**Kick-off memo: asteroid drop probe and its release mount**

Our institute's spacecraft will pass low over an asteroid. The surface group wants close pictures from a small probe dropped there. We build the probe, and the mount that holds it on the carrier and lets it go. We need three sets a year: engineering, qualification and flight.

**What it must do**
- Carry two cameras looking the same way, with fields of 38 and 5 degrees, and a light sensor that looks the same way.
- Run 14 W for 3.9 hours from its own 14.4 V nominal supply, after up to six years stowed.
- Reach the carrier at 2.4 GHz from 7 km, even if it tumbles. The carrier's antenna gives 6 dBi.
- Leave at 0.4 m/s or more, turning at 10 degrees/s at most. Either of two independent 28 V firing circuits must release it alone.
- Keep three independent breaks in the battery's line until it has left.
- Goal: keep sending for 50 minutes after a 25 m/s strike that stops it in 100 mm.

**What it must stand**
- Launch: 2,000 N along the axis and 2,000 N across it together (20 g on a 10 kg probe), and 1.25 times that for qualification.
- Vacuum, with fast venting on ascent. Assembly is at 20 °C; the structure cools to -60 °C.

**What it must fit**
- 420 x 330 x 370 mm high over everything, and 15 kg for the set.
- The carrier's twelve M6 bolts come from below on a 203.2 mm circle, the first at 15 degrees. Two 5 mm dowels sit on that circle at 150 and 330 degrees.
- The carrier's cables arrive at one long side: 15 V, 1 A with data, and the firing circuits.

**Money and means**
Hardware should stay under 150,000 euros a set, with no tooling that three sets cannot repay. We have the usual instrument workshop, electronics bench and clean room. Outside we can buy castings, composites, welding, wire erosion, printed metal, sheet work, turning, milling, plating, optics and pyrotechnics.

# The design

**1. What the joint to the carrier must hold**

I put the probe's centre of mass about 145 mm above the joint. On a ring of 103.5 mm radius, launch gives 2,000/(2π x 103.5) + 290,000/(π x 103.5²) = 11.7 N/mm at the worst point. Qualification gives 14.6 N/mm.

Four separation bolts would hold this easily: about 2.4 kN in the worst one at qualification. But they need eight initiators, and one failed bolt keeps the probe aboard. A clamp band round two flanged rings opens with one pin, so I take the band. The rings' outer walls end at the carrier's bolt circle, so the load passes almost straight down.

**2. Band tension and flank angle**

The flanks slope at 15 degrees. The band needs 2 x 11.7 x 103.5 x tan 15° = 650 N at launch and 810 N at qualification. A flatter flank would need less tension, but could lock. A dry film at friction 0.15 has a friction angle of 8.5 degrees, so 15 lets go by itself.

I set 1,200 N in each eye bolt. About 935 N should remain after setting error, bedding in, heat and the opening springs, an estimate still to be tested. Friction of 0.15 between band and shoes can leave only e^(-0.15π) = 62 % of that at the hinge, 580 N. A torque wrench can be a quarter out, which alone leaves 900 N before those losses. So each bolt has a strain gauge in its shank, good to 3 %. Seven nested pairs of disc springs give 760 N/mm. A clamp half 10 K warmer than the rings grows 0.08 mm, and its bolt loses only about 60 N.

**3. Letting go in two steps**

If the pushers acted while the clamp was opening, a late half would tip the probe. So a second pin holds a yoke under the deck until the halves lie still, two seconds later.

- **Release pin, 5 mm:** two eyes at 1,300 N drag with 650 N at friction 0.25, and about 2,100 N at 0.8 on bare metal. Side load in the pin's two guides adds up to 310 and 1,000 N. The puller gives 4,000 N. Shear is at most 1,300/19.3 = 67 MPa, and bending 620 x 2.25/12 = 116 MPa.
- **Clamp halves:** a spring plunger starts each with 33 N at 270 mm, or 9 N m; a coil spring near the hinge carries on. At 7 degrees every shoe clears the flange, by 1.3 mm at the tightest.
- **Hold-down pin:** it bears 4 x 42 = 168 N from the pushers, and a little more from the switches and the umbilical's contacts. Even on bare metal the yoke drags with under 200 N, against 1,000 N of pull. Bending from the pushers is 168 x 6/12 = 84 MPa.
- **Pushers:** four springs fall from 42 to 21 N over 10 mm and give 1.26 J. That sends 10 kg off at 0.5 m/s.

Each puller has two initiators, and either one pulls its pin. Both pins must pull, but that is still half as many devices as four bolts. The pushers are placed so that, together with the switches and the umbilical's contacts, they act through the estimated centre of mass. One millimetre of error gives 10 x 0.5 x 0.001/0.10 = 0.05 rad/s, about 3 degrees/s. The third switch stands alone at the front left. Taken at 5 N for the 15 ms of its 2 mm stroke, it gives 0.08 of the 5 N s, which unbalanced would turn the probe at about 3 degrees/s. So the pushers stand 0.5 mm further right and 1 mm further back than two switches would need.

**4. A flat-sided body round two cameras**

The cameras sit 86 mm apart behind 40 mm ports. A round drum of √(63² + 86²) = 107 mm radius would enclose that face, but it needs a flat for every opening. An eight-sided body has these flats already, and is 172 mm deep over its walls. Its corner facets also give two antennas opposite views.

**5. A web in the middle carries the load**

Electronics hung on the walls would tie every wall to the wiring. Instead an 8 mm web in 7075-T6 stands on the deck, carries batteries and boards on both faces, and holds the camera bench. Its weakest section is 576 mm², so 2,500 N along the axis gives 4.3 MPa. Its ends stand over the ring. The walls close the box against sideways load.

**6. Four hours of power after six years**

Rechargeable cells would need care throughout the cruise. Eight lithium thionyl chloride D cells, in two strings of four, hold 8 x 13 x 3.6 = 374 Wh against 55 Wh needed. One string, 187 Wh rated, is enough on paper.

Such cells grow a film in storage. A 30 ohm load draws 0.48 A from one string at a time before release, which breaks the film and finds a dead string.

The battery's current runs through the red plug and three separation switches, one of them in the return line. The plug goes in before launch, so two switches would leave only two breaks of the three. Each switch has its own pair of leads, so that one chafed lead bridges one switch only.

**7. Cold, air and light**

- Each battery case stands on four phenolic pads passing about 0.03 W/K together. At 80 K that is 2.4 W, against a 3 W heater.
- The 25 mm lens has 0.1 mm of play in its seat. Cooling by 80 K takes 0.03 mm of it. Silicone rings hold the front lenses.
- Five limp foil blankets cover the body's sides and top. They are perforated on the wide faces, and a baffle covers the vent in the right end. The left end's spare holes stay open under its blanket.

**8. Three antennas**

One patch under the deck faces the carrier; two on the facets take over in a tumble. 20 dBm - 2 + 3 + 6 leaves 121 dB of path loss down to -94 dBm, or about 11 km.

**9. Cables**

Three channels in the base plate, 10 mm wide and 5 deep, bring the umbilical and the two firing circuits from sockets in the rear border. In the probe, looms run along the web and through grommets to the cameras. Wall leads have loops, so a wall can stand aside while it is plugged in.

**Making three sets without tooling**

- **Deck, bench, lid, wide walls, trays, battery cases:** milled from 6061-T6 plate. Pockets have corner radii of 3.5 mm or more, for ordinary cutters.
- **Rings and shoes:** turned in 7075-T6, hard anodised and dry-filmed. The shoes are cut from a turned ring.
- **Clamp halves:** milled in 7075-T6. One piece serves both sides, turned over.
- **End walls:** 3 mm 5052-H32, laser cut and folded to a 4 mm inside radius. Both ends are the same piece.
- **Border:** sawn 6061-T6 bar.
- **Eye bolts and hinge post:** turned from hardened 42CrMo4.
- **Bought:** cells, pullers, switches, connectors, disc springs and lenses. PC/104 boards and C-mounts keep to common sizes.

**Assembly and service**

1. Press the posts into the plate; fit the border, lower ring, pullers, eye bolts, yoke, pushers and open clamp halves.
2. Bolt the upper ring and web to the deck; add batteries, trays, bench and cameras.
3. Close the wide walls and lid. Plug in the batteries just before the left end wall.
4. Hang and tape the side blankets.
5. Lower the probe by two lifting eyes and draw it down with the yoke screws, from under the plate.
6. Shut the halves and tension the bolts by their gauges.
7. Lay the top blanket; fit the red plug last.

The carrier will probably cover the yoke screws, so probe and plate are mounted and removed together.

**Check against the brief**

- **Size:** met; 381 x 297 x 328 mm over screw heads and shorting plugs. With cable plugs 20 mm long in their place the depth is 311 mm, which leaves 19 mm for the cables to bend.
- **Mass:** met by estimate, 10 kg of probe and about 3 kg of mount against 15 kg; to be weighed.
- **Carrier's bolts, dowels and cable side:** met; bolts from 15 degrees, dowels at 150 and 330, all on 203.2 mm, sockets at the rear.
- **Launch:** not shown. 935 N estimated at the bolts against 810 N is a margin of only 15 %, and the hinge may see 580 N. The band must be tapped round and gauged there as it is tensioned, then tested.
- **Leaving speed:** 0.5 m/s by sum; to be tested.
- **Turning:** to be tested. The centre of mass must lie within about 3 mm, and the springs be matched: little over 1 degree/s is left for them.
- **Either firing circuit:** met in layout.
- **Three breaks:** not yet independent. The red plug goes in before launch and isn't counted; from then on three switches in series, each pressed by its own post, hold the line open. But their leads share one plug, where one short could bypass two. The first switch's pair must move to the power board's free notch.
- **Energy:** 374 Wh rated against 55 Wh; to be tested after storage and in the cold.
- **Radio:** 11 km by sum; to be tested, above all in a tumble. At 7 km the gain may fall to -1 dBi, but no patch looks up or out of the other two facets. Those views must be worked out, and may need more antennas.
- **Cameras and light sensor:** met in layout; all three look out through the front wall.
- **Fields of view:** 38 and 5 degrees by lens choice; to be measured at focusing.
- **-60 °C:** to be tested. Leads and radiation share the heater's last 0.6 W. The phenolic cover can radiate up to 2 W and the film heater's face 1 W, so both need bright foil, or the case a stronger heater.
- **Venting:** to be tested.
- **Strike:** 25²/(2 x 0.1) is about 320 g; to be tested. Cells are potted and boards held by eight screws, but there is no crush zone. Battery bolts and web must first be worked out at that load.
- **Cost:** not costed; quotes must be set against the 150,000 euros. Common sizes, shared pieces and the absence of moulds serve it.

Two more weak spots: the shoes leave the flanges by themselves only while the dry film keeps friction under tan 15° = 0.27, and the stop pins that catch the halves have no latch, so the two-second wait must outlast the bounce. Film wear and bounce must be measured before release; a half that still moves needs a latch or a longer wait.

design.py (build123d, millimetres) builds the pieces and their assembly, and ends with product, the parts list, where each made piece names the folder of its shop programs. Its other words: bodies: what moves as one, the first standing still; joins: how the copies of a body hold; joints: a tree, each at 0 in the pose drawn; after: joints that move first; holds_by: the pair that keeps a setting, or hand, or load; stops: copies that meet at the end of a range; followers: pushed along until they touch; springs: their two ends; cables: drawn only; order: each copy with the way it comes from, and how far; show: about six seconds of the product at work; stands: false if it is held, hung or bolted down; mounted: what a wall, door or bench holds; comes_out: pulls right out; yearly: how many are made in a year; spec: the ratings, loads, sizes and flows of such a product; drives: what moves each axis. Part 1 of 4:

FILE: design.py
"""Asteroid drop probe, stowed on the carrier's half of its separation system.

The carrier fires a pin puller; its pin leaves the eye bolts, and springs throw the two clamp halves open.
A second pin, on the probe's axis, bears the pushers meanwhile. Two seconds later, when the halves lie still, it is pulled too:
four sprung plungers push the probe off, and three switches in its deck let the battery in.
Each puller has a prime and a redundant initiator, and either one pulls its pin.
"""
import functools
import math
import random

from build123d import *


# ---------------------------------------------------------------- threads and screws
PITCH = {2: 0.4, 2.5: 0.45, 3: 0.5, 4: 0.7, 5: 0.8, 6: 1, 8: 1.25}
CLEAR = {2: 2.4, 2.5: 2.9, 3: 3.4, 4: 4.5, 5: 5.5}
CAP_HEAD = {2: (3.8, 1.5), 2.5: (4.5, 2), 3: (5.5, 2.5), 4: (7, 3), 5: (8.5, 4)}  # ISO 4762: head, key
BUTTON_HEAD = {3: (5.7, 1.65, 2), 4: (7.6, 2.2, 2.5)}  # ISO 7380: head, height, key
SINK, SUNK_KEY = 2.24, {2: 1.3, 3: 2, 4: 2.5}  # ISO 10642: head over thread, key
BUTTON_SEAT = 6.5  # counterbore for an M3 button head
RUN_OUT = 3  # pitches of core hole under a blind thread
FINE = 0.75  # pitch of the sockets, switches and lens rings
LEAD_IN, DRILL_POINT = 0.5, 118
TIGHT = 0.02  # an undersize reamer grips a dowel
SLIP = (0.02, 0.2)  # of the two holes that go over a pair of dowels, one centres and one only clocks

# ---------------------------------------------------------------- base plate and border
BASE_L, BASE_W, RAIL_W, RAIL_H, RAIL_R = 376, 286, 10, 14, 1
PLATE_L, PLATE_W, PLATE_T = BASE_L - 2 * RAIL_W, BASE_W - 2 * RAIL_W, 8
RAIL_SCREWS = [54 * k for k in range(-2, 3)]
RAIL_THREAD = 12
CHANNEL_W, CHANNEL_DEEP, FIRING_X = 10, 5, 40
CHANNELS = [(0, 70), (FIRING_X, 63), (-FIRING_X, 63)]  # x and inner end of the ways of the umbilical and of the prime and the redundant firing lines
MOUNT_PCD, MOUNT_BOLTS, MOUNT_D, MOUNT_DOWEL, MOUNT_DOWEL_ANGLE = 203.2, 12, 6, 5, 150  # the carrier's bolts come from below, on the 8 inch circle of small separation rings

# ---------------------------------------------------------------- separation rings
RING_H = 9
SPLIT_Z = PLATE_T + RING_H
DECK_Z = SPLIT_Z + RING_H
RING_BORE, RING_SEAT, RING_WALL, RING_TIP = 84, 97, 101.5, 105  # radii
RING_FLANGE, WEDGE_TIP, WEDGE_ANGLE = 3.5, 2.5, 15
LIP_IN, LIP_H, LIP_PLAY = 95, 2, 0.1
RING_BOLT_R, RING_BOLTS, RING_DOWEL_ANGLE, SMALL_DOWEL, SMALL_DOWEL_L = 90, 12, 30, 3, 10
NOTCH_W, NOTCH_DEEP = 8, 4  # way of the release pin, right through the wedges

# ---------------------------------------------------------------- clamp band
BAND_IN, BAND_OUT, BAND_H, BAND_EDGE = 111, 115, 14.4, 0.6
BAND_TANGENT = 45  # where the band runs out straight to its lugs
LUG_END, LATCH_GAP, LUG_T, LUG_NOTCH, LUG_R = 142, 14, 10, 114.5, 3.2
HINGE_X, HINGE_D, HINGE_GAP, KNUCKLE_R, KNUCKLE_PLAY = -134, 6, 8, 7, 0.15
CLAMP_OPEN, LUG_BORE, LUG_BORE_OUT, LUG_MOUTH, LUG_MOUTH_DEEP = 7, 9, 1, 11, 7.5  # the bore is wide and set outward, so that it swings over its eye bolt
SHOE_TIP, SHOE_ROOT, SHOE_SPAN = 102.5, 105.6, 20
SHOE_PITCH = 22.5
SHOE_ANGLES = [-90 + SHOE_PITCH * k for k in range(-2, 3)]
END_SHOE_ANGLES = [-90 + SHOE_PITCH * k for k in (-3, 3)]  # they carry the lugs, so that the band only pulls
SHOE_SCREW_ANGLE, SHOE_THREAD, SHOE_SINK = 5, 4, 6.5
SHOE_PIN_R, SHOE_PIN = (SHOE_ROOT + BAND_IN) / 2, 2
CLIP_T, CLIP_W, CLIP_EYE, CLIP_PLAY, CLIP_JAWS = 0.8, 3, 6, 0.4, BAND_H - 0.2
LATCH_X, PIN_D, PIN_STROKE, PIN_END = 124, 5, 16, 133  # the fired pin ends 3 past the inner eye, inside its guide
EYE_D, EYE_T, EYE_PLAY, EYE_FLAT, EYE_HEAD, EYE_SHANK = 12, 4, 0.1, 6.5, 13, 43
EYE_BORE, EYE_SHANK_D, EYE_THREAD, EYE_TIP = 5.1, 6, -32, 1
GAUGE_HOLE, GAUGE_DEEP, GAUGE_D, GAUGE_L = 2, 19, 1.9, 18.5  # a strain gauge in each shank is calibrated with its bolt, and read while the nut is run down
# DIN 2093 A, seven nested pairs on each eye bolt: 11.9 high when free, about 10.5 under the band's tension, 760 N/mm
DISC_D, DISC_BORE, DISC_T, DISC_CONE, DISC_PAIRS = 12.5, 6.2, 0.7, 0.1, 7
KICKER_X, KICKER_D, KICKER_L, KICKER_NOSE, KICKER_STROKE, KICKER_PRESSED = 136, 8, 22, 3.5, 3, 2.5  # a spring plunger in each latch lug starts the half with 9 N m
KICK_X, KICK_SEAT, KICK_DEEP = -118, 8.5, 4
KICK_SPRING = dict(wire=1.1, outer=8, active_coils=9, free_length=32, fitted_length=2 * (HINGE_GAP + KICK_DEEP))
CATCHER_D, CATCHER_L, CATCHER_ROOM, CATCHER_HOLE = 6, 24, 10, (-125, -22)
POST_HEAD, POST_SUNK, POST_FOOT, POST_TOP, E_GROOVE, E_T, E_D = 11, 2.5, 8, 2.2, 5, 0.7, 11  # hinge post with a DIN 6799 clip
PULLER_X, PULLER_L, PULLER_W, PULLER_H, PULLER_FOOT, PULLER_FOOT_T = 60, 44, 20, 17, 34, 3
PULLER_HOLES, PULLER_BORE, PULLER_SOCKET_Z, PULLER_SOCKET_DEEP = [(x, y) for x in (-16, 16) for y in (-13.5, 13.5)], 38, 10, 6
GUIDE_X, GUIDE_HEEL, GUIDE_TOE, GUIDE_W, GUIDE_H, GUIDE_PLAY, GUIDE_HOLES = 12, 6, 4, 24, 14, 0.2, [(0, -8), (0, 8)]  # one on each side of the eyes
NOSE_W, NOSE_R, NOSE_GAP = 10, 2.5, 0.3  # the guides' noses shut the eyes in, and the inner one strips them off the pin

# ---------------------------------------------------------------- hold-down on the probe's axis
HOLD_Z, HOLD_STROKE, HOLD_END = 20.5, 12, 4.5
YOKE_L, YOKE_W, YOKE_H, YOKE_ROOM, YOKE_SEAT, YOKE_SEAT_D, YOKE_TIP_ROOM = 38, 11, 10.5, 1, 4.5, 8, 8
YOKE_HOLES = [(-13, 0), (13, 0)]
CRADLE_W, CRADLE_END, CRADLE_PLAY, CRADLE_HOLES = 16, 16.5, 0.2, [(-4, 11.5), (4, 11.5)]

# ---------------------------------------------------------------- pushers, switches and umbilical
PUSH_CENTRE = (1.5, -1.5)  # with the umbilical's pins and the switches, the pushers then act through the probe's centre of mass
PUSHERS = [(PUSH_CENTRE[0] + x, PUSH_CENTRE[1] + y) for x in (-45, 45) for y in (-45, 45)]
PUSH_STROKE, PLUNGER_D, PLUNGER_L, PLUNGER_BORE, PLUNGER_CAP = 10, 12, 22, 9.7, 1.5
COLLAR_D, COLLAR_T, PLUNGER_LIFT, PLUNGER_PLAY, VENT_D = 15, 2, 1, 0.06, 2
HOUSING_D, HOUSING_H, HOUSING_FOOT, HOUSING_FOOT_T, HOUSING_BOLT_R = 19, 17, 34, 3, 13.5
SEAT_D, SEAT_DEEP = 13, PLATE_T + PLUNGER_LIFT + PLUNGER_L - DECK_Z
PUSH_SPRING = dict(wire=1.1, outer=9.4, active_coils=11, free_length=42, fitted_length=PLUNGER_LIFT + PLUNGER_L - PLUNGER_CAP)
SWITCHES, SWITCH_D, SWITCH_NOSE, SWITCH_PIN, SWITCH_STROKE = [(-26, 60), (26, 60), (-33, -65)], 10, 6, 4, 2
STRIKER_D, STRIKER_L = 6, 18  # the switches press on these posts, and so stay above the lip on which the probe stands for service
UMBILICAL, UMBILICAL_D, UMBILICAL_HOLES = (0, 60), 14, [(-11, 0), (13, 0)]  # the unequal holes let each half in one way only
CONTACT_PITCH, CONTACT_D, CONTACT_PAD, CONTACT_PROUD = 3, 1.2, 2.6, 0.2

# ---------------------------------------------------------------- blankets
SKIN_X, SKIN_Y, SKIN_FACE, FACET = 140, 92, 87, 50
FILM, ALLOWANCE = 1, 6
SKIN_TOP, SHOULDER_Z, BEVEL_W, SKIRT_Z, HEM_Z = 327.5, 324, 10, 321, 322.5
FLARE_R, FLARE_FROM = 112, 137  # the film spreads over the ring
SKIRT_OUT, SEAM_GAP, CREASE_H, QUILT_ROWS = 1.7, 2.2, 2.2, 24
PATCH, PATCH_T = 20, 3  # hook-and-loop
PORT_X, PORT_Z, PORT_D = 43, 299, 40
SENSOR_X, SENSOR_Z, SENSOR_D = 10, 154, 20
SAFE_Z, SAFE_D = 189, 16
TEST_Z, TEST_CAP = 224, (32, 20, 7.5)
VENT_COVER, VENT_Z, VENT_HOLE_Z, VENT_HOLE = (32, 30, 9), 42, 50, 8
ANTENNA, ANTENNA_Z = 50, 271
WINDOW_PLAY, WINDOW_R = 1, 2.5
TAPE_T, TAPE_W, PORT_TAPE_W, FLAP_TAPE_W, HEM_TAPE_W = 0.2, 6, 9, 5, 10  # amber tape binds the cut edges round the openings, and the port face's upper hem
PETALS, PETAL_SLIT, PETAL_ROOT = 16, 0.8, 2
PRICK_D, PRICK_PITCH = 1.2, 30  # the film is perforated, so that it vents
# wrinkles of the top: middle, length and direction
WRINKLES, WRINKLE_W, WRINKLE_DEEP = [((0, -66), 120, 2), ((-12, -44), 84, -8), ((30, -18), 130, 9), ((-70, -12), 84, -14), ((-14, 12), 110, 4), ((84, 18), 64, -12), ((-2, 44), 104, -6), ((6, 68), 110, 3)], 12, 1.5
# folds of the port face and the right facet, from (x, z) to (x, z)
FOLDS = [((0, 238), (-30, 264)), ((0, 238), (-6, 278)), ((4, 236), (32, 264)), ((-60, 228), (-2, 224)), ((42, 262), (30, 204)), ((48, 252), (80, 262)),
         ((80, 250), (62, 214)), ((-76, 222), (-40, 258)), ((-74, 196), (-44, 178)), ((-48, 168), (-14, 160)), ((-34, 184), (4, 182)), ((16, 170), (48, 204)),
         ((16, 160), (52, 176)), ((20, 132), (66, 104)), ((-82, 132), (-30, 126)), ((36, 130), (70, 166)), ((-18, 108), (4, 82)), ((-56, 110), (-68, 56)),
         ((-38, 104), (-30, 48)), ((26, 104), (30, 40)), ((48, 92), (78, 54)), ((-14, 66), (16, 46)), ((42, 62), (60, 36)), ((58, 196), (80, 176)),
         ((92, 240), (124, 262)), ((94, 120), (124, 146)), ((92, 96), (124, 84)), ((92, 190), (122, 176)), ((96, 44), (122, 66))]

# ---------------------------------------------------------------- chassis
DECK_T, BULGE_R, BULGE_FILLET, POST_ROOM, POST_ROOM_DEEP = 8, 104, 8, 10, 1.5
RIM_H, RIM_W, POCKET_R = 10, 7, 6
DECK_POCKETS, DECK_FLOOR = [((0, -27), (30, 32)), ((0, 27), (68, 32))], 3  # the front one lies between the antenna's screws
FLOOR_Z = DECK_Z + DECK_T
SHEET_T, SHEET_R, TAB_END, SHEET_CLEAR = 3, 4, 67, 4
PANEL_T, PANEL_HALF, PANEL_SKIN, PANEL_SEAT = 8, 80.5, 2.5, 2
BAY, BAY_PITCH, BAY_ROWS = 40, 44, 5
WALL_TOP, LID_T, LID_BEVEL, LID_RIB, LID_RIBS, HOOD_ROOM = 320.5, 3, 2, 4, (-70, 0, 70), 42
HOIST_HOLES, HOIST_D, HOIST_BOSS = [(0, -50), (0, 50)], 6, 14  # for lifting eyes, under the top blanket; on the middle rib, between the cameras
EARTH_AT, EARTH_RING, EARTH_HOLE, EARTH_T, EARTH_W, EARTH_REACH, EARTH_EYE = (100, -12), 5.5, 3.2, 0.3, 3, 10.5, 1.4  # two M3 solder tags on bare spots of the lid earth the top blanket
BENCH_Z, BENCH_T, BENCH_THREAD = 269, 10, 8
BENCH_WINDOWS, BENCH_POCKETS = [((x, 39), (64, 50)) for x in (-36, 36)], [((x, -38), (44, 52)) for x in (-PORT_X, PORT_X)]
LOOM_HOLES, LOOM_D, GROMMET_ROOM = [(-92, -18), (92, -18)], 16, 24
GROMMET_D, GROMMET_BORE, GROMMET_LIP, GROMMET_WALL = 21, 12, 2, 2
LOW_ROW, BENCH_ROW, TOP_ROW = FLOOR_Z + RIM_H / 2, BENCH_Z + BENCH_T / 2, WALL_TOP - RIM_H / 2
PANEL_SCREWS = {LOW_ROW: (-44, 0, 44), BENCH_ROW: (-60, 0, 60), TOP_ROW: (-11, 11)}
SEAM_X, SEAM_ROWS = 72, [57 + 40 * k for k in range(7)]
END_SCREW, FACET_SCREW = 11, 18
WEB_HALF, WEB_T, WEB_H, WEB_THREAD, WEB_BAY_DEEP = 104, 8, BENCH_Z - FLOOR_Z, 10, 2.5
WEB_FOOT_SCREWS, WEB_HEAD_SCREWS, WEB_DOWELS, DOWEL, DOWEL_L = (-76, -38, 0, 38, 76), (-88, -44, 0, 44, 88), (-62, 62), 4, 12
WEB_WINDOWS = [((x, 194), (38, 112)) for x in (-76, 76)]
WEB_BAYS = [((x, z), (48, 44)) for x in (-26, 26) for z in (164, 212)] + [((x, 88), (68, 64)) for x in (-36, 36)]
LOOM_CLIPS, LOOM_D_CLIP, CLIP_REACH = [(-84, 128), (84, 128)], 6, 11

# ---------------------------------------------------------------- battery
CELL_D, CELL_H, BUTTON_D, BUTTON_H, TAG, TAG_R = 33.4, 60, 8, 1.6, 4, 13  # IEC D size
CELL_PITCH, CELL_POCKET = 36, 34
CELLS = [CELL_PITCH * (k - 1.5) for k in range(4)]
CASE_L, CASE_W, CASE_H, CASE_FLOOR, CASE_LIFT = 152, 40, 64, 3, 1
EAR_END, EAR_T, EAR_R, EAR_X, EAR_ROWS = 96, 8, 8, 89, (14, 50)
PAD_D, PAD_T, PAD_SPIGOT, PAD_SPIGOT_L = 12, 3, 8, 3.5
COVER_T, COVER_ROOM, COVER_SLOT = 6, 3.5, 10
COVER_SCREWS, COVER_THREAD = [(x, y) for x in (-71, 0, 71) for y in (-15, 15)], 8
LINK_W, LINK_T, LEAD_HOLE = 4, 0.5, 4
LINK_WAY, LINK_WAY_DEEP = ((0, 0), (3 * CELL_PITCH, 12)), 4  # the links clear the case by 2.5 on the shortest D cell
BYPASS_D, BYPASS_L, BYPASS_LEAD = 2.7, 5.2, 0.8  # DO-41
HEATER = (120, 36, 0.3)

# ---------------------------------------------------------------- boards and trays
BOARD_W, BOARD_H, BOARD_T = 90.2, 95.9, 1.6  # PC/104
BOARD_HOLES = [(x - BOARD_W / 2, y - BOARD_H / 2) for x, y in ((5.08, 5.08), (85.09, 5.08), (8.89, 90.8), (82.55, 90.8))]  # PC/104
TRAY_W, TRAY_L, TRAY_H, TRAY_FLOOR, TRAY_LEDGE, TRAY_R = 98, 118, 18, 2, 6, 3.5
TRAY_ROOM, TRAY_BOSS, TRAY_LID_T = (92, 98), (14, 10.5), 2
TRAY_TIES = [(x, y) for x in (-42, 30) for y in (-54, 54)]
STACK_Z, SOCKET_ROW, SOCKET_NOTCH = 188, 26, 22
CAMERA, RADIO, POWER, PROCESSOR = range(4)
EDGES = {"J1": (-1, 1), "J2": (1, 1), "J3": (-1, -1), "J4": (1, -1), "J5": (-1, 0), "J6": (1, 0)}  # the six notches of a tray: side and row
SOCKETS = [(CAMERA, "J1"), (CAMERA, "J2"), (CAMERA, "J3"), (RADIO, "J3"), (POWER, "J1"), (POWER, "J3"), (POWER, "J5"), *[(PROCESSOR, j) for j in EDGES]]
BATTERY_SOCKETS, COAX_SOCKETS = [(POWER, "J6"), (POWER, "J4")], ["J1", "J2", "J6"]
MICRO_W, MICRO_H, MICRO_BODY, MICRO_SHELL, MICRO_JACK, MICRO_PLUG = 20, 8, 9, 4.5, 14.35, 14  # Micro-D 9, MIL-DTL-83513
MICRO_FOOT, MICRO_FOOT_HOLE, MICRO_FOOT_DEEP = 3, 2.2, 5.5  # two M2 screws come through the board into each socket, so far in from the edge
EDGE_X, EDGE_BOSS = BOARD_W / 2 - MICRO_FOOT, 5  # M2 screws between the sockets hold the edges that carry the plugs on bosses of the tray
EDGE_HOLES = [(x, y) for x in (-EDGE_X, EDGE_X) for y in (-SOCKET_ROW / 2, SOCKET_ROW / 2)]
SMA_D, SMA_PITCH, SMA_L, SMA_CUBE, SMA_NUT, SMA_TAIL = 6.35, 0.706, 9.5, 7, 8, 12  # SMA, 1/4-36
SMA_INSET, SMA_REACH = 4.5, 11.5  # from the right-angle jack's pin to the board's edge and to its own end
SMA_LEGS, SMA_LEG, SMA_LEG_L, SMA_LEG_HOLE, SMA_PIN_HOLE = [(x, y) for x in (-2.54, 2.54) for y in (-2.54, 2.54)], 1, 3.8, 1.7, 1.5  # the standard right-angle SMA jack's
ROUND_D, ROUND_L, ROUND_FLANGE, ROUND_FLANGE_T, ROUND_MOUTH, ROUND_CUPS, ROUND_PLUG = 10, 8, 13, 2, 8, 3, 20  # circular socket, M8 coupling
ARMING_MOUTH = 7  # too small for the test lead's plug
RADOME_T, ANTENNA_FEED, FEED_HOLE, DECK_ANTENNA_Y = 3, -9, 12, -48  # the third antenna lies under the deck, and looks back at the carrier
SLEEVE_D, SLEEVE_FLANGE, SLEEVE_FLANGE_T, RADOME_HOLE = 5.5, 8, 1.2, 6  # the screws clamp the board through steel sleeves; the soft radome only lies under their flanges, with room to shrink
ANTENNA_HOLES = [(x, y) for x in (-20, 20) for y in (-20, 20)]

# ---------------------------------------------------------------- cameras and light sensor
C_MOUNT, C_PITCH, C_NOSE, C_THREAD = 25.4, 0.794, 4, 7  # C-mount, 1 inch x 32
HEAD, HEAD_L, HEAD_SEAT, HEAD_ROOM, HEAD_ROOM_R = 40, 36, 19, 34, 8
FOOT_END, FOOT_T, FOOT_R, FOOT_X, FOOT_SCREWS, FOOT_DOWEL = 35, 6, 5.5, 30, (-7, -29), -18
HEAD_COVER_T, HEAD_COVER_WALL, HEAD_COVER_SCREW, SENSOR_BOARD, SENSOR_SCREW = 19, 4, 16.5, 32, 11.5
WIDE_Y, NARROW_Y = -55.5, -40.5  # the heads' faces
BARREL_D, WIDE_THREAD, WIDE_PROUD = 30, 25, 12
SHIELD_D, SHIELD_T, BEZEL_D, BEZEL_L = 39, 2, 29, 5.5
RETAINER_D, RETAINER_L, RETAINER_LIP, RETAINER_STEP, RETAINER_STEP_DEEP = 27.5, 6, 1.3, 21, 0.4
# The front lenses lie dry in their seats, whose play 80 K of cold closes by a third. A screwed lip holds each through a silicone ring
CUSHION_CORD, CUSHION_ROOM = 1.5, 1.2
WIDE_L = WIDE_Y + SKIN_Y + WIDE_PROUD - RETAINER_LIP
WIDE_BODY = WIDE_Y + SKIN_Y - SHIELD_T
WIDE_LENS, WIDE_LENS_T, WIDE_BORE = 20, 4.5, 17
WIDE_LENS_SEAT = WIDE_LENS_T + CUSHION_ROOM
REAR_LENS, REAR_LENS_T, REAR_LENS_Z, REAR_BORE, STOP_D, STOP_T = 8, 3.5, 8.8, 14, 2, 1.5
NARROW_D, NARROW_BODY, NARROW_THREAD, NARROW_BORE = 34, 26, 30, 21
NARROW_LENS, NARROW_LENS_T, NARROW_BULGES, LENS_GAP = 25, 7, (2.2, 0.5), 0.1
C_FLANGE, BACK_FOCUS = 17.5, 43.4  # from the head's face, and from the narrow lens, to the sensor
NARROW_SEAT = BACK_FOCUS - C_FLANGE + NARROW_BULGES[1]
NARROW_L = NARROW_SEAT + NARROW_LENS_T + CUSHION_ROOM
SHIM_T = 1
BREATHER_D, BARREL_BREATHER_Z, COVER_BREATHER = 1.2, 18, (0, -12)  # the air leaves the cameras here
HOOD_Z, HOOD_LIP, HOOD_BORE, HOOD_STEPS = NARROW_BODY + 0.5, 1, 22, (31, 33, 35, 37)
HOOD_L, HOOD_THREAD_L = NARROW_Y + SKIN_Y - HOOD_Z, NARROW_L - HOOD_Z
SENSOR_HEAD, SENSOR_STEM, SENSOR_STEM_L, DIFFUSER_D, DIFFUSER_T = 7, 12, 16, 12, 2
DIODE_D, DIODE_L, DIODE_FLANGE, DIODE_FLANGE_T, DIODE_TAB, DIODE_WAY = 4.7, 4.7, 5.4, 0.3, 1, 8  # TO-18

UP, DOWN = (0, 0, 1), (0, 0, -1)
ON_FLOOR = (Align.CENTER, Align.CENTER, Align.MIN)
HANGING = (Align.CENTER, Align.CENTER, Align.MAX)


# ================================================================ geometry that several pieces share
def tan(angle):
    return math.tan(math.radians(angle))


def polar(r, angle):
    return r * math.cos(math.radians(angle)), r * math.sin(math.radians(angle))


def wedge(r):
    """Thickness of a ring's flange at radius r."""
    return WEDGE_TIP + (RING_TIP - r) * tan(WEDGE_ANGLE)


def corners(inset, face_inset=None):
    """Corner of the wide face and corner of the end face, so far inside the film."""
    y = SKIN_Y - (inset if face_inset is None else face_inset)
    x = SKIN_X - inset
    facet_y = lambda at: SKIN_Y - inset / math.cos(math.radians(FACET)) - (at - SKIN_FACE) * tan(FACET)
    return (SKIN_FACE + (facet_y(SKIN_FACE) - y) / tan(FACET), y), (x, facet_y(x))


def octagon(inset, face_inset=None, radius=0):
    (a, b), (c, d) = corners(inset, face_inset)
    with BuildSketch() as plan:
        Polygon((a, -b), (c, -d), (c, d), (a, b), (-a, b), (-c, d), (-c, -d), (-a, -b), align=None)
        if radius:
            fillet(plan.vertices(), radius)
    return plan.sketch


def rim_outside():
    """What the panels close round: the deck's rim, the bench and the lid's rim."""
    return octagon(ALLOWANCE + SHEET_T, ALLOWANCE + PANEL_T, SHEET_R + 1.5)


def rim_inside(radius=POCKET_R):
    return octagon(ALLOWANCE + SHEET_T + RIM_W, ALLOWANCE + PANEL_T + RIM_W, radius)


def pockets(places, radius=POCKET_R):
    with BuildSketch() as plan:
        for at, size in places:
            with Locations(at):
                RectangleRounded(*size, radius)
    return plan.sketch


def lathe_section(*points):
    """Half section of a round piece, from (radius, z) points."""
    with BuildSketch(Plane.XZ) as half:
        Polygon(*points, align=None)
    return half.sketch


def flat(points, z, along=DOWN):
    """Holes (mouth, direction) that start at one height."""
    return [((x, y, z), along) for x, y in points]


def drill(holes, d, depth):
    with Locations(*[Plane(at, z_dir=along) for at, along in holes]):
        Cylinder(d / 2, depth, align=ON_FLOOR, mode=Mode.SUBTRACT)


def tap_blind(holes, d, depth):
    drill(holes, d, depth)
    drill(holes, d - PITCH[d], depth + RUN_OUT * PITCH[d])


def dowel_pair(holes, d, depth):
    for hole, play in zip(holes, SLIP):
        drill([hole], d + play, depth)


def countersink(holes, d):
    with Locations(*[Plane(at, z_dir=along) for at, along in holes]):
        Cone(SINK * d / 2, d / 2, (SINK - 1) * d / 2, align=ON_FLOOR, mode=Mode.SUBTRACT)


def lead_in(holes, d, size=LEAD_IN, angle=90):
    with Locations(*[Plane(at, z_dir=along) for at, along in holes]):
        Cone(d / 2 + size, d / 2, size / tan(angle / 2), align=ON_FLOOR, mode=Mode.SUBTRACT)


WALL_X, WALL_Y = SKIN_X - ALLOWANCE, SKIN_Y - ALLOWANCE
FACET_OUT = Vector(*polar(1, 90 - FACET))  # out of the right rear facet
FACET_ALONG = Vector(*polar(1, 180 - FACET))
FACET_MID = (Vector(*corners(ALLOWANCE)[0]) + Vector(*corners(ALLOWANCE)[1])) / 2
ANTENNA_PLANE = Plane(FACET_MID + Vector(0, 0, ANTENNA_Z), x_dir=FACET_ALONG, z_dir=FACET_OUT)
RING_HOLES = [polar(RING_BOLT_R, 360 * (k + 0.5) / RING_BOLTS) for k in range(RING_BOLTS)]
RING_DOWELS = [polar(RING_BOLT_R, RING_DOWEL_ANGLE + turn) for turn in (0, 180)]
HOUSING_HOLES = [polar(HOUSING_BOLT_R, 90 + 120 * k) for k in range(3)]


def turned_round(holes):
    """The same holes half a turn further round the probe's axis."""
    return [((-p[0], -p[1], p[2]), (-v[0], -v[1], v[2])) for p, v in holes]


def end_holes(row, z, depth=0):
    """Screws of the right end panel in one row, so far under its outer face."""
    holes = [((WALL_X - depth, y, z), (-1, 0, 0)) for y in (-END_SCREW, END_SCREW)]
    for side in (-1, 1) if row != BENCH_ROW else ():
        for along in (-FACET_SCREW, FACET_SCREW):
            at = FACET_MID + FACET_ALONG * along - FACET_OUT * depth
            holes.append(((at.X, side * at.Y, z), (-FACET_OUT.X, -side * FACET_OUT.Y, 0)))
    return holes


def rim_holes(row, z):
    """Tapped holes round a rim, for the four panels."""
    half = end_holes(row, z, SHEET_T) + [((x, PANEL_T - WALL_Y, z), (0, 1, 0)) for x in PANEL_SCREWS[row]]
    return half + turned_round(half)


def catcher_place():
    """The front catcher stands in a wider hole of the hinge lug, whose wall meets it when the half is open."""
    hinge = Vector(HINGE_X, 0)
    arm = Vector(*CATCHER_HOLE) - hinge
    play = 2 * math.degrees(math.asin((CATCHER_ROOM - CATCHER_D) / 4 / arm.length))
    at = hinge + arm.rotate(Axis.Z, play - CLAMP_OPEN)
    return at.X, at.Y


CATCHERS = [(catcher_place()[0], side * catcher_place()[1]) for side in (1, -1)]
MOUNT_HOLES = [polar(MOUNT_PCD / 2, 360 * (k + 0.5) / MOUNT_BOLTS) for k in range(MOUNT_BOLTS)]
MOUNT_DOWELS = [polar(MOUNT_PCD / 2, MOUNT_DOWEL_ANGLE + turn) for turn in (0, 180)]
HOLD_Y = (YOKE_W + PULLER_L) / 2 + YOKE_ROOM
UMBILICAL_SCREWS = [(UMBILICAL[0] + u, UMBILICAL[1] + v) for u, v in UMBILICAL_HOLES]
PLATE_FEET = ([(x + u, y + v) for x, y in PUSHERS for u, v in HOUSING_HOLES] + UMBILICAL_SCREWS
              + [(PULLER_X + u, v) for u, v in PULLER_HOLES] + [(v, HOLD_Y + u) for u, v in PULLER_HOLES])
PLATE_BLOCKS = [(LATCH_X + side * GUIDE_X + u, v) for side in (-1, 1) for u, v in GUIDE_HOLES] + [(-u, -v) for u, v in CRADLE_HOLES]
PLATE_M3 = PLATE_FEET + PLATE_BLOCKS
PLATE_EDGE = ([((x, side * PLATE_W / 2, PLATE_T / 2), (0, -side, 0)) for side in (-1, 1) for x in RAIL_SCREWS if x or side < 0]
              + [((side * PLATE_L / 2, y, PLATE_T / 2), (-side, 0, 0)) for side in (-1, 1) for y in RAIL_SCREWS])


# ================================================================ the carrier's side
def channels():
    with BuildSketch() as plan:
        for x, end in CHANNELS:
            with Locations((x, (end + BASE_W / 2) / 2)):
                SlotOverall(BASE_W / 2 - end, CHANNEL_W, rotation=90)
    return plan.sketch


def make_base_plate():
    with BuildPart() as plate:
        Box(PLATE_L, PLATE_W, PLATE_T, align=ON_FLOOR)
        with BuildSketch(Plane.XY.offset(PLATE_T)):
            add(channels())
        extrude(amount=-CHANNEL_DEEP, mode=Mode.SUBTRACT)
        drill(flat(MOUNT_HOLES, PLATE_T), MOUNT_D, PLATE_T)
        drill(flat(MOUNT_DOWELS, PLATE_T), MOUNT_DOWEL, PLATE_T)
        drill(flat(YOKE_HOLES, PLATE_T), YOKE_SEAT_D, PLATE_T)
        drill(flat(SWITCHES, PLATE_T), STRIKER_D - TIGHT, PLATE_T)
        drill(flat(RING_HOLES, PLATE_T), 5, PLATE_T)
        drill(flat(RING_DOWELS, PLATE_T), SMALL_DOWEL - TIGHT, PLATE_T)
        drill(flat(PLATE_M3, PLATE_T), 3, PLATE_T)
        drill(flat(CATCHERS, PLATE_T), CATCHER_D - TIGHT, PLATE_T)
        drill(flat([(HINGE_X, 0)], 0, UP), POST_FOOT, PLATE_T)
        drill(flat([(HINGE_X, 0)], 0, UP), POST_HEAD + 1, POST_SUNK)
        tap_blind(PLATE_EDGE, 4, RAIL_THREAD)
    return plate.part


def rail_holes(places):
    return [((x, -RAIL_W / 2, PLATE_T / 2), (0, 1, 0)) for x in places]


RAIL_SOCKETS = [((x, -RAIL_W / 2, RAIL_H / 2), (0, 1, 0)) for x, _ in CHANNELS]  # for the carrier's sockets


def rail(length, screws, socket=False):
    with BuildPart() as bar:
        with BuildSketch(Plane.YZ):
            with Locations((0, RAIL_H / 2)):
                RectangleRounded(RAIL_W, RAIL_H, RAIL_R)
        extrude(amount=length / 2, both=True)
        drill(rail_holes(screws), CLEAR[4], RAIL_W)
        if socket:
            drill(RAIL_SOCKETS, ROUND_D, RAIL_W)
    return bar.part


def make_front_rail():
    return rail(BASE_L, RAIL_SCREWS)


def make_rear_rail():
    return rail(BASE_L, [x for x in RAIL_SCREWS if x], socket=True)


def make_side_rail():
    return rail(PLATE_W, RAIL_SCREWS)


def make_lower_ring():
    with BuildPart() as ring:
        revolve(lathe_section((RING_BORE, -RING_H), (RING_WALL, -RING_H), (RING_WALL, -wedge(RING_WALL)), (RING_TIP, -WEDGE_TIP), (RING_TIP, 0),
                              (RING_SEAT + LEAD_IN, 0), (RING_SEAT, -LEAD_IN), (RING_SEAT, RING_FLANGE - RING_H), (RING_BORE, RING_FLANGE - RING_H)), Axis.Z)
        drill(flat(RING_HOLES, 0), CLEAR[5], RING_H)
        dowel_pair(flat(RING_DOWELS, 0), SMALL_DOWEL, RING_H)
        with Locations((RING_WALL, 0)):
            Box(RING_TIP - RING_BORE, NOTCH_W, 2 * NOTCH_DEEP, mode=Mode.SUBTRACT)
    return ring.part


def make_upper_ring():
    lip = RING_SEAT - LIP_PLAY
    with BuildPart() as ring:
        revolve(lathe_section((RING_BORE, RING_H), (RING_BORE, RING_H - RING_FLANGE), (LIP_IN, RING_H - RING_FLANGE), (LIP_IN, -LIP_H), (lip - LEAD_IN, -LIP_H),
                              (lip, LEAD_IN - LIP_H), (lip, 0), (RING_TIP, 0), (RING_TIP, WEDGE_TIP), (RING_WALL, wedge(RING_WALL)), (RING_WALL, RING_H)), Axis.Z)
        drill(flat(RING_HOLES, 0, UP), CLEAR[5], RING_H)
        dowel_pair(flat(RING_DOWELS, 0, UP), SMALL_DOWEL, RING_H)
        with Locations((RING_WALL, 0)):
            Box(RING_TIP - RING_BORE, NOTCH_W, 2 * NOTCH_DEEP, mode=Mode.SUBTRACT)
    return ring.part


def band_plan(knuckle=True):
    """The front half: a band between the latch lug at +x and the hinge lug at -x."""
    reach = BAND_OUT * math.sqrt(2)  # the straight backs lie on |x| - y = reach
    inside = lambda y: math.sqrt(BAND_IN**2 - y**2)
    nut_face = LATCH_GAP + LUG_T
    with BuildSketch() as plan:
        with BuildLine():
            Polyline((inside(LATCH_GAP), -LATCH_GAP), (LUG_END, -LATCH_GAP), (LUG_END, LUG_END - reach), (reach - nut_face, -nut_face), (LUG_NOTCH, -nut_face),
                     (LUG_NOTCH, LUG_NOTCH - reach), polar(BAND_OUT, -BAND_TANGENT))
            ThreePointArc(polar(BAND_OUT, -BAND_TANGENT), (0, -BAND_OUT), polar(BAND_OUT, 180 + BAND_TANGENT))
            Polyline(polar(BAND_OUT, 180 + BAND_TANGENT), (HINGE_X - KNUCKLE_R, KNUCKLE_R - HINGE_X - reach), (HINGE_X - KNUCKLE_R, -HINGE_GAP), (-inside(HINGE_GAP), -HINGE_GAP))
            ThreePointArc((-inside(HINGE_GAP), -HINGE_GAP), (0, -BAND_IN), (inside(LATCH_GAP), -LATCH_GAP))
        make_face()
        fillet(plan.vertices().sort_by_distance((LUG_NOTCH, -nut_face, 0))[0], LUG_R)
        if knuckle:
            with Locations((HINGE_X, -HINGE_GAP / 2)):
                Rectangle(2 * KNUCKLE_R, HINGE_GAP)
            with Locations((HINGE_X, 0)):
                Circle(KNUCKLE_R)
            fillet(plan.vertices().sort_by_distance((HINGE_X + KNUCKLE_R, -HINGE_GAP, 0))[0], LUG_R)
    return plan.sketch


LUG_HOLE = [((LATCH_X + LUG_BORE_OUT, -LATCH_GAP, 0), (0, -1, 0))]
KICKER_HOLE = [((KICKER_X, -LATCH_GAP, 0), (0, -1, 0))]
KICK_HOLE = [((KICK_X, -HINGE_GAP, 0), (0, -1, 0))]


def shoe_holes(r, *angles):
    """The two screws of an end shoe, from radius r outward."""
    return [((*polar(r, turn), 0), (*polar(1, turn), 0)) for angle in angles for turn in (angle - SHOE_SCREW_ANGLE, angle + SHOE_SCREW_ANGLE)]


def make_clamp_half():
    """The rear half is the same piece turned over, so that the knuckles lie on each other."""
    with BuildPart() as half:
        extrude(band_plan(knuckle=False), amount=BAND_H / 2, both=True)
        chamfer([e for e in half.edges() if abs((e @ 0.5).Z) > BAND_H / 2 - 0.01 and abs((e @ 0.5).Y) > LATCH_GAP + LUG_T + LUG_R
                 and math.hypot((e @ 0.5).X, (e @ 0.5).Y) > BAND_OUT - 0.01 and (e @ 0.5).X < BAND_IN], BAND_EDGE)
        with BuildSketch(Plane.XY.offset(-BAND_H / 2)):
            add(band_plan())
            add(band_plan(knuckle=False), mode=Mode.SUBTRACT)
        extrude(amount=BAND_H / 2 - KNUCKLE_PLAY)
        drill(flat([(HINGE_X, 0)], 0), HINGE_D, BAND_H)
        drill(flat([CATCHER_HOLE], BAND_H / 2), CATCHER_ROOM, BAND_H)
        drill(LUG_HOLE, LUG_BORE, LUG_T)
        drill(LUG_HOLE, LUG_MOUTH, LUG_MOUTH_DEEP)
        lead_in([(Vector(at) + Vector(along) * LUG_MOUTH_DEEP, along) for at, along in LUG_HOLE], LUG_BORE, (LUG_MOUTH - LUG_BORE) / 2, DRILL_POINT)
        drill(KICKER_HOLE, KICKER_D, LUG_T)
        drill(KICK_HOLE, KICK_SEAT, KICK_DEEP)
        tap_blind(shoe_holes(BAND_IN - LEAD_IN, *END_SHOE_ANGLES), 2, SHOE_THREAD + LEAD_IN)
    return half.part


SHOE_VEE = [(SHOE_TIP, wedge(SHOE_TIP)), (SHOE_ROOT, wedge(SHOE_ROOT)), (SHOE_ROOT, -wedge(SHOE_ROOT)), (SHOE_TIP, -wedge(SHOE_TIP))]


def shoe_segment():
    """A segment of a ring with a vee that takes both wedge flanges; it lies about +x."""
    with BuildPart() as segment:
        ring = lathe_section((SHOE_TIP, -BAND_H / 2), (BAND_IN, -BAND_H / 2), (BAND_IN, BAND_H / 2), (SHOE_TIP, BAND_H / 2), *SHOE_VEE)
        revolve(ring.rotate(Axis.Z, -SHOE_SPAN / 2), Axis.Z, SHOE_SPAN)
    return segment.part


def make_shoe():
    with BuildPart() as shoe:
        add(shoe_segment())
        drill(flat([(SHOE_PIN_R, 0)], BAND_H / 2), SHOE_PIN, BAND_H)
    return shoe.part


SHOE_SINK_R = SHOE_ROOT - (SHOE_SINK - 2 * SINK) / 2  # the heads end flush with the root


def make_end_shoe():
    """Screwed to the lug through the root of its vee."""
    with BuildPart() as shoe:
        add(shoe_segment())
        drill(shoe_holes(SHOE_TIP - 1, 0), CLEAR[2], BAND_H)
        drill(shoe_holes(SHOE_TIP - 1, 0), SHOE_SINK, SHOE_SINK_R - SHOE_TIP + 1)
        lead_in(shoe_holes(SHOE_SINK_R, 0), 2, (SHOE_SINK - 2) / 2)
    return shoe.part


def make_shoe_clip():
    """A bright stirrup round the band, pinned through the shoe."""
    with BuildPart() as clip:
        with BuildSketch(Plane.XZ):
            with Locations((BAND_OUT + CLIP_T, 0)):
                RectangleRounded(3 * BAND_H, CLIP_JAWS + 2 * CLIP_T, 2 * CLIP_T, align=(Align.MAX, Align.CENTER))
            with Locations((BAND_OUT, 0)):
                RectangleRounded(2 * BAND_H, CLIP_JAWS, CLIP_T, align=(Align.MAX, Align.CENTER), mode=Mode.SUBTRACT)
        extrude(amount=CLIP_EYE, both=True)
        with BuildSketch():
            with Locations((SHOE_PIN_R, 0)):
                Rectangle(BAND_H, CLIP_W, align=(Align.MIN, Align.CENTER))
                Circle(CLIP_EYE / 2)
                Circle((SHOE_PIN + CLIP_PLAY) / 2, mode=Mode.SUBTRACT)
        extrude(amount=BAND_H, both=True, mode=Mode.INTERSECT)
    return clip.part


EYE_BLANK = [(0, EYE_D / 2), (EYE_D / 2 - 1, EYE_D / 2), (EYE_D / 2, EYE_D / 2 - 1), (EYE_D / 2, -EYE_HEAD), (EYE_SHANK_D / 2, -EYE_HEAD),
             (EYE_SHANK_D / 2, EYE_TIP - EYE_SHANK), (EYE_SHANK_D / 2 - EYE_TIP, -EYE_SHANK), (0, -EYE_SHANK)]


def make_eye_bolt():
    """Along z, with the eye at the origin; the two eyes lie side by side on the release pin."""
    with BuildPart() as bolt:
        revolve(lathe_section(*EYE_BLANK), Axis.Z)
        with Locations((EYE_PLAY - EYE_D / 2, 0, -EYE_FLAT), (EYE_T + EYE_D / 2, 0, -EYE_FLAT)):
            Box(EYE_D, EYE_D, 2 * EYE_D, align=ON_FLOOR, mode=Mode.SUBTRACT)
        drill([((0, 0, 0), (1, 0, 0))], EYE_BORE, EYE_D)
        drill(flat([(0, 0)], -EYE_SHANK, UP), GAUGE_HOLE, GAUGE_DEEP)
    return bolt.part


POST_SEAT = RING_H - BAND_H / 2 - KNUCKLE_PLAY
POST_GROOVE = RING_H + BAND_H / 2 + KNUCKLE_PLAY
POST_PRESS, POST_RUN, POST_CHIN = POST_FOOT + 0.04, HINGE_D - 0.04, POST_SUNK - PLATE_T


def make_hinge_post():
    """Pressed in from under the plate; z = 0 on the plate's top."""
    press, run, groove_top, top = POST_PRESS / 2, POST_RUN / 2, POST_GROOVE + E_T + 0.05, POST_GROOVE + POST_TOP
    with BuildPart() as post:
        revolve(lathe_section((0, POST_CHIN - 2), (POST_HEAD / 2, POST_CHIN - 2), (POST_HEAD / 2, POST_CHIN), (press, POST_CHIN), (press, POST_SEAT - 0.8), (press - 0.3, POST_SEAT),
                              (run, POST_SEAT), (run, POST_GROOVE), (E_GROOVE / 2, POST_GROOVE), (E_GROOVE / 2, groove_top), (run, groove_top),
                              (run, top - 0.3), (run - 0.3, top), (0, top)), Axis.Z)
    return post.part


GUIDE_NOSE = GUIDE_X - EYE_T - NOSE_GAP
GUIDE_BORE, GUIDE_L = [((GUIDE_NOSE, 0, RING_H), (-1, 0, 0))], GUIDE_HEEL + GUIDE_NOSE


def guide_plan():
    """The nose looks along +x, and passes between the eye bolts' round heads."""
    with BuildSketch() as plan:
        with Locations((-GUIDE_HEEL, 0)):
            Rectangle(GUIDE_HEEL + GUIDE_TOE, GUIDE_W, align=(Align.MIN, Align.CENTER))
            Rectangle(GUIDE_L, NOSE_W, align=(Align.MIN, Align.CENTER))
        fillet([v for v in plan.vertices() if abs(v.Y) > NOSE_W] + plan.vertices().group_by(Axis.X)[-1], 1)
        fillet([v for v in plan.vertices() if abs(v.X - GUIDE_TOE) < 0.01 and abs(v.Y) < NOSE_W], NOSE_R)
    return plan.sketch


def make_pin_guide():
    with BuildPart() as guide:
        extrude(guide_plan(), amount=GUIDE_H)
        drill(flat(GUIDE_HOLES, GUIDE_H), CLEAR[3], GUIDE_H)
        drill(GUIDE_BORE, PIN_D + GUIDE_PLAY, GUIDE_L)
    return guide.part


YOKE_EYE = [((0, -YOKE_W / 2, HOLD_Z - DECK_Z), (0, 1, 0))]


def make_yoke():
    """Hangs on the hold-down pin, and leaves with the probe. Its two screws come through the plate and draw the probe down on the pushers;
    its top, z = 0, is lapped until the rings then just meet."""
    with BuildPart() as yoke:
        extrude(pockets([((0, 0), (YOKE_L, YOKE_W))], 1), amount=-YOKE_H)
        drill(flat(YOKE_HOLES, 0), CLEAR[4], YOKE_H)
        drill(flat(YOKE_HOLES, -YOKE_H, UP), YOKE_SEAT_D, YOKE_SEAT)
        drill(YOKE_EYE, PIN_D, YOKE_W)
    return yoke.part


CRADLE_PLAN = ((0, (CRADLE_END - YOKE_W / 2) / 2), (CRADLE_W, CRADLE_END + YOKE_W / 2))
CRADLE_BED, CRADLE_CHEEK = DECK_Z - YOKE_H - CRADLE_PLAY - PLATE_T, YOKE_W / 2 + YOKE_ROOM


def make_yoke_cradle():
    """Keeps the yoke level on its pin until the probe comes."""
    with BuildPart() as cradle:
        extrude(pockets([CRADLE_PLAN], 1), amount=GUIDE_H)
        with Locations((0, 0, CRADLE_BED)):
            Box(YOKE_L, 2 * CRADLE_CHEEK, GUIDE_H, align=ON_FLOOR, mode=Mode.SUBTRACT)
        drill(flat(CRADLE_HOLES, GUIDE_H), CLEAR[3], GUIDE_H)
    return cradle.part


HOUSING_LIP = PLUNGER_LIFT + COLLAR_T + PUSH_STROKE


def make_pusher_housing():
    with BuildPart() as housing:
        revolve(lathe_section((COLLAR_D / 2 + LEAD_IN, 0), (HOUSING_FOOT / 2, 0), (HOUSING_FOOT / 2, HOUSING_FOOT_T), (HOUSING_D / 2, HOUSING_FOOT_T),
                              (HOUSING_D / 2, HOUSING_H - LEAD_IN), (HOUSING_D / 2 - LEAD_IN, HOUSING_H), (PLUNGER_D / 2, HOUSING_H), (PLUNGER_D / 2, HOUSING_LIP),
                              (COLLAR_D / 2, HOUSING_LIP), (COLLAR_D / 2, LEAD_IN)), Axis.Z)
        drill(flat(HOUSING_HOLES, HOUSING_FOOT_T), CLEAR[3], HOUSING_FOOT_T)
    return housing.part


def make_plunger():
    body, collar, roof = (PLUNGER_D - PLUNGER_PLAY) / 2, (COLLAR_D - PLUNGER_PLAY) / 2, PLUNGER_L - PLUNGER_CAP
    with BuildPart() as plunger:
        revolve(lathe_section((PLUNGER_BORE / 2, 0), (collar, 0), (collar, COLLAR_T - 0.3), (collar - 0.3, COLLAR_T), (body, COLLAR_T), (body, PLUNGER_L - LEAD_IN),
                              (body - LEAD_IN, PLUNGER_L), (VENT_D / 2, PLUNGER_L), (VENT_D / 2, roof), (PLUNGER_BORE / 2, roof)), Axis.Z)
    return plunger.part

def coil(spring):
    with BuildPart() as tube:
        with BuildSketch():
            Circle(spring["outer"] / 2)
            Circle(spring["outer"] / 2 - spring["wire"], mode=Mode.SUBTRACT)
        extrude(amount=spring["fitted_length"])
    return tube.part


def make_pusher_spring():
    return coil(PUSH_SPRING)


def make_clamp_spring():
    return coil(KICK_SPRING)


# ================================================================ chassis
def deck_plan():
    with BuildSketch() as plan:
        add(octagon(ALLOWANCE, radius=SHEET_R + SHEET_T))
        Circle(BULGE_R)
        fillet([v for v in plan.vertices() if abs(math.hypot(v.X, v.Y) - BULGE_R) < 0.01], BULGE_FILLET)
    return plan.sketch


DECK_ANTENNA_HOLES, DECK_FEED = [(x, DECK_ANTENNA_Y + y) for x, y in ANTENNA_HOLES], (0, DECK_ANTENNA_Y + ANTENNA_FEED)


def make_deck():
    """It is left bright, so that its bare underside radiates little."""
    with BuildPart() as deck:
        extrude(deck_plan(), amount=DECK_T)
        with BuildSketch(Plane.XY.offset(DECK_T)):
            add(rim_outside())
            add(rim_inside(), mode=Mode.SUBTRACT)
        extrude(amount=RIM_H)
        with BuildSketch(Plane.XY.offset(DECK_FLOOR)):
            add(pockets(DECK_POCKETS))
        extrude(amount=DECK_T, mode=Mode.SUBTRACT)
        drill(flat(RING_HOLES, 0, UP), 5, DECK_T)
        drill(flat(RING_DOWELS, 0, UP), SMALL_DOWEL - TIGHT, DECK_T)
        drill(flat(PUSHERS, 0, UP), SEAT_D, SEAT_DEEP)
        lead_in(flat(PUSHERS, 0, UP), SEAT_D)
        drill(flat(SWITCHES, 0, UP), SWITCH_D, DECK_T)
        drill(flat([UMBILICAL], 0, UP), UMBILICAL_D, DECK_T)
        drill(flat(UMBILICAL_SCREWS + DECK_ANTENNA_HOLES, 0, UP), 3, DECK_T)
        drill(flat([DECK_FEED], 0, UP), FEED_HOLE, DECK_T)
        drill(flat(YOKE_HOLES, 0, UP), 4, DECK_T)
        drill(flat([(x, 0) for x in WEB_FOOT_SCREWS], 0, UP), CLEAR[4], DECK_T)
        countersink(flat([(x, 0) for x in WEB_FOOT_SCREWS], 0, UP), 4)
        drill(flat([(x, 0) for x in WEB_DOWELS], 0, UP), DOWEL - TIGHT, DECK_T)
        drill(flat([(HINGE_X, 0)], 0, UP), POST_ROOM, POST_ROOM_DEEP)
        drill(rim_holes(LOW_ROW, LOW_ROW - DECK_Z), 3, RIM_W)
    return deck.part


WEB_EDGE = [((x, FLOOR_Z, 0), (0, 1, 0)) for x in WEB_FOOT_SCREWS] + [((x, BENCH_Z, 0), (0, -1, 0)) for x in WEB_HEAD_SCREWS]
WEB_TIP_ROOMS = [((x, FLOOR_Z, 0), (0, 1, 0)) for x, _ in YOKE_HOLES]  # for the yoke's screws
WEB_DOWEL_DEEP = DOWEL_L / 2 + 2
WEB_DOWEL_PAIRS = [[((x, z, 0), (0, way, 0)) for x in WEB_DOWELS] for z, way in ((FLOOR_Z, 1), (BENCH_Z, -1))]
WEB_TIES = [(side * x, STACK_Z + y) for side in (-1, 1) for x, y in TRAY_TIES]
WEB_CLIPS = [(x - math.copysign(CLIP_REACH, x), z) for x, z in LOOM_CLIPS]
CASE_BOLTS = [(side * EAR_X, FLOOR_Z + CASE_LIFT + z) for side in (-1, 1) for z in EAR_ROWS]


def make_web():
    """Drawn lying: y is the height above the floor."""
    with BuildPart() as web:
        with Locations((0, FLOOR_Z + WEB_H / 2)):
            Box(2 * WEB_HALF, WEB_H, WEB_T)
        extrude(pockets(WEB_WINDOWS), amount=WEB_T, both=True, mode=Mode.SUBTRACT)
        with BuildSketch(Plane.XY.offset(WEB_T / 2 - WEB_BAY_DEEP), Plane.XY.offset(-WEB_T / 2)):
            add(pockets(WEB_BAYS))
        extrude(amount=WEB_BAY_DEEP, mode=Mode.SUBTRACT)
        drill(flat(WEB_TIES + WEB_CLIPS, WEB_T / 2), 4, WEB_T)
        drill(flat(CASE_BOLTS, WEB_T / 2), PAD_SPIGOT, WEB_T)
        drill(WEB_TIP_ROOMS, CLEAR[4], YOKE_TIP_ROOM)
        tap_blind(WEB_EDGE, 4, WEB_THREAD)
        for pair in WEB_DOWEL_PAIRS:
            dowel_pair(pair, DOWEL, WEB_DOWEL_DEEP)
    return web.part


HEADS = [(-PORT_X, WIDE_Y), (PORT_X, NARROW_Y)]
FOOT_HOLES = [(x + side * FOOT_X, y - z) for x, y in HEADS for side in (-1, 1) for z in FOOT_SCREWS]
FOOT_DOWELS = [(x + side * FOOT_X, y - FOOT_DOWEL) for x, y in HEADS for side in (-1, 1)]


def make_bench():
    """The upper bulkhead, which carries both cameras."""
    with BuildPart() as bench:
        extrude(rim_outside(), amount=BENCH_T)
        extrude(pockets(BENCH_WINDOWS), amount=BENCH_T, mode=Mode.SUBTRACT)
        with BuildSketch(Plane.XY.offset(DECK_FLOOR)):
            add(pockets(BENCH_POCKETS))
        extrude(amount=BENCH_T, mode=Mode.SUBTRACT)
        drill(flat(LOOM_HOLES, BENCH_T), LOOM_D, BENCH_T)
        drill(flat(LOOM_HOLES, 0, UP), GROMMET_ROOM, BENCH_T - GROMMET_WALL)
        drill(flat([(x, 0) for x in WEB_HEAD_SCREWS], BENCH_T), CLEAR[4], BENCH_T)
        countersink(flat([(x, 0) for x in WEB_HEAD_SCREWS], BENCH_T), 4)
        drill(flat([(x, 0) for x in WEB_DOWELS], BENCH_T), DOWEL - TIGHT, BENCH_T)
        drill(flat(FOOT_HOLES, BENCH_T), 4, BENCH_T)
        drill(flat(FOOT_DOWELS, BENCH_T), SMALL_DOWEL - TIGHT, BENCH_T)
        tap_blind(rim_holes(BENCH_ROW, BENCH_T / 2), 3, BENCH_THREAD)
    return bench.part


HOOD_GAPS = [((x, PANEL_T + RIM_W / 2 - WALL_Y), (HOOD_ROOM, 4 * RIM_W)) for x in (-PORT_X, PORT_X)]  # in the lid's rim, over the cameras
EARTH_HOLES = [(side * EARTH_AT[0], side * EARTH_AT[1]) for side in (1, -1)]


def lid_bays():
    with BuildSketch() as plan:
        add(rim_inside(radius=0))
        with Locations(*[(x, 0) for x in LID_RIBS]):
            Rectangle(LID_RIB, 2 * SKIN_Y, mode=Mode.SUBTRACT)
        with Locations(*HOIST_HOLES):
            Circle(HOIST_BOSS / 2, mode=Mode.SUBTRACT)
        fillet([v for v in plan.vertices() if all(abs(v.Y - y) > 0.01 for _, y in HOIST_HOLES)], POCKET_R)
    return plan.sketch


def make_lid():
    with BuildPart() as lid:
        with BuildSketch():
            add(rim_outside())
            add(lid_bays(), mode=Mode.SUBTRACT)
            add(pockets(HOOD_GAPS), mode=Mode.SUBTRACT)
        extrude(amount=-RIM_H)
        extrude(octagon(ALLOWANCE, radius=SHEET_R + SHEET_T), amount=LID_T - LID_BEVEL)
        extrude(lid.faces().sort_by(Axis.Z)[-1], amount=LID_BEVEL, taper=60)
        drill(rim_holes(TOP_ROW, -RIM_H / 2), 3, RIM_W)
        drill(flat(HOIST_HOLES, LID_T), HOIST_D, LID_T + RIM_H)
        drill(flat(EARTH_HOLES, LID_T), 3, LID_T)
    return lid.part


PANEL_BAYS = [((BAY_PITCH * i, SENSOR_Z + BAY_PITCH * (j - BAY_ROWS // 2)), (BAY, BAY)) for i in (-1, 0, 1) for j in range(BAY_ROWS)]
FRONT_BAYS = [bay for bay in PANEL_BAYS if bay[0] != (0, SENSOR_Z)]  # the light sensor keeps a solid pad
PANEL_HOLES = [(x, z) for z, row in PANEL_SCREWS.items() for x in row]
SEAM_HOLES = [(x, z) for x in (-SEAM_X, SEAM_X) for z in SEAM_ROWS]
PORTS = [(-PORT_X, PORT_Z), (PORT_X, PORT_Z)]
REBATE_X, SENSOR_HOLE = TAB_END - 1, SENSOR_STEM + 0.2


def panel(ports):
    """Drawn lying on its ribs: y is the height above the floor."""
    with BuildPart() as wall:
        with Locations((0, (FLOOR_Z + WALL_TOP) / 2)):
            Box(2 * PANEL_HALF, WALL_TOP - FLOOR_Z, PANEL_T, align=ON_FLOOR)
        with Locations(*[(side * (REBATE_X + PANEL_HALF / 2), WALL_TOP / 2, PANEL_T) for side in (-1, 1)]):
            Box(PANEL_HALF, 2 * WALL_TOP, SHEET_T, align=HANGING, mode=Mode.SUBTRACT)
        extrude(pockets(FRONT_BAYS if ports else PANEL_BAYS), amount=PANEL_T - PANEL_SKIN, mode=Mode.SUBTRACT)
        drill(flat(SEAM_HOLES, PANEL_T), 3, PANEL_T)
        drill(flat(PANEL_HOLES, PANEL_T), CLEAR[3], PANEL_T)
        drill(flat(PANEL_HOLES, PANEL_T), BUTTON_SEAT, PANEL_SEAT)
        if ports:
            drill(flat(PORTS, PANEL_T), PORT_D, PANEL_T)
            drill(flat([(SENSOR_X, SENSOR_Z)], PANEL_T), SENSOR_HOLE, PANEL_T)
    return wall.part


def make_front_panel():
    return panel(ports=True)


def make_rear_panel():
    return panel(ports=False)


def on_facet(points):
    return [(tuple(ANTENNA_PLANE.from_local_coords((u, v, 0))), tuple(-FACET_OUT)) for u, v in points]


END_CLEAR = ([hole for row in PANEL_SCREWS for hole in end_holes(row, row)]
             + [((SEAM_X, side * WALL_Y, z), (0, -side, 0)) for side in (-1, 1) for z in SEAM_ROWS])
END_TAPPED = on_facet(ANTENNA_HOLES) + [((WALL_X, y, TEST_Z), (-1, 0, 0)) for y in (-END_SCREW, END_SCREW)]
END_OPENINGS = {ROUND_D + 0.2: [((WALL_X, 0, z), (-1, 0, 0)) for z in (SAFE_Z, TEST_Z)], VENT_HOLE: [((WALL_X, 0, VENT_HOLE_Z), (-1, 0, 0))],
                FEED_HOLE: on_facet([(0, ANTENNA_FEED)])}
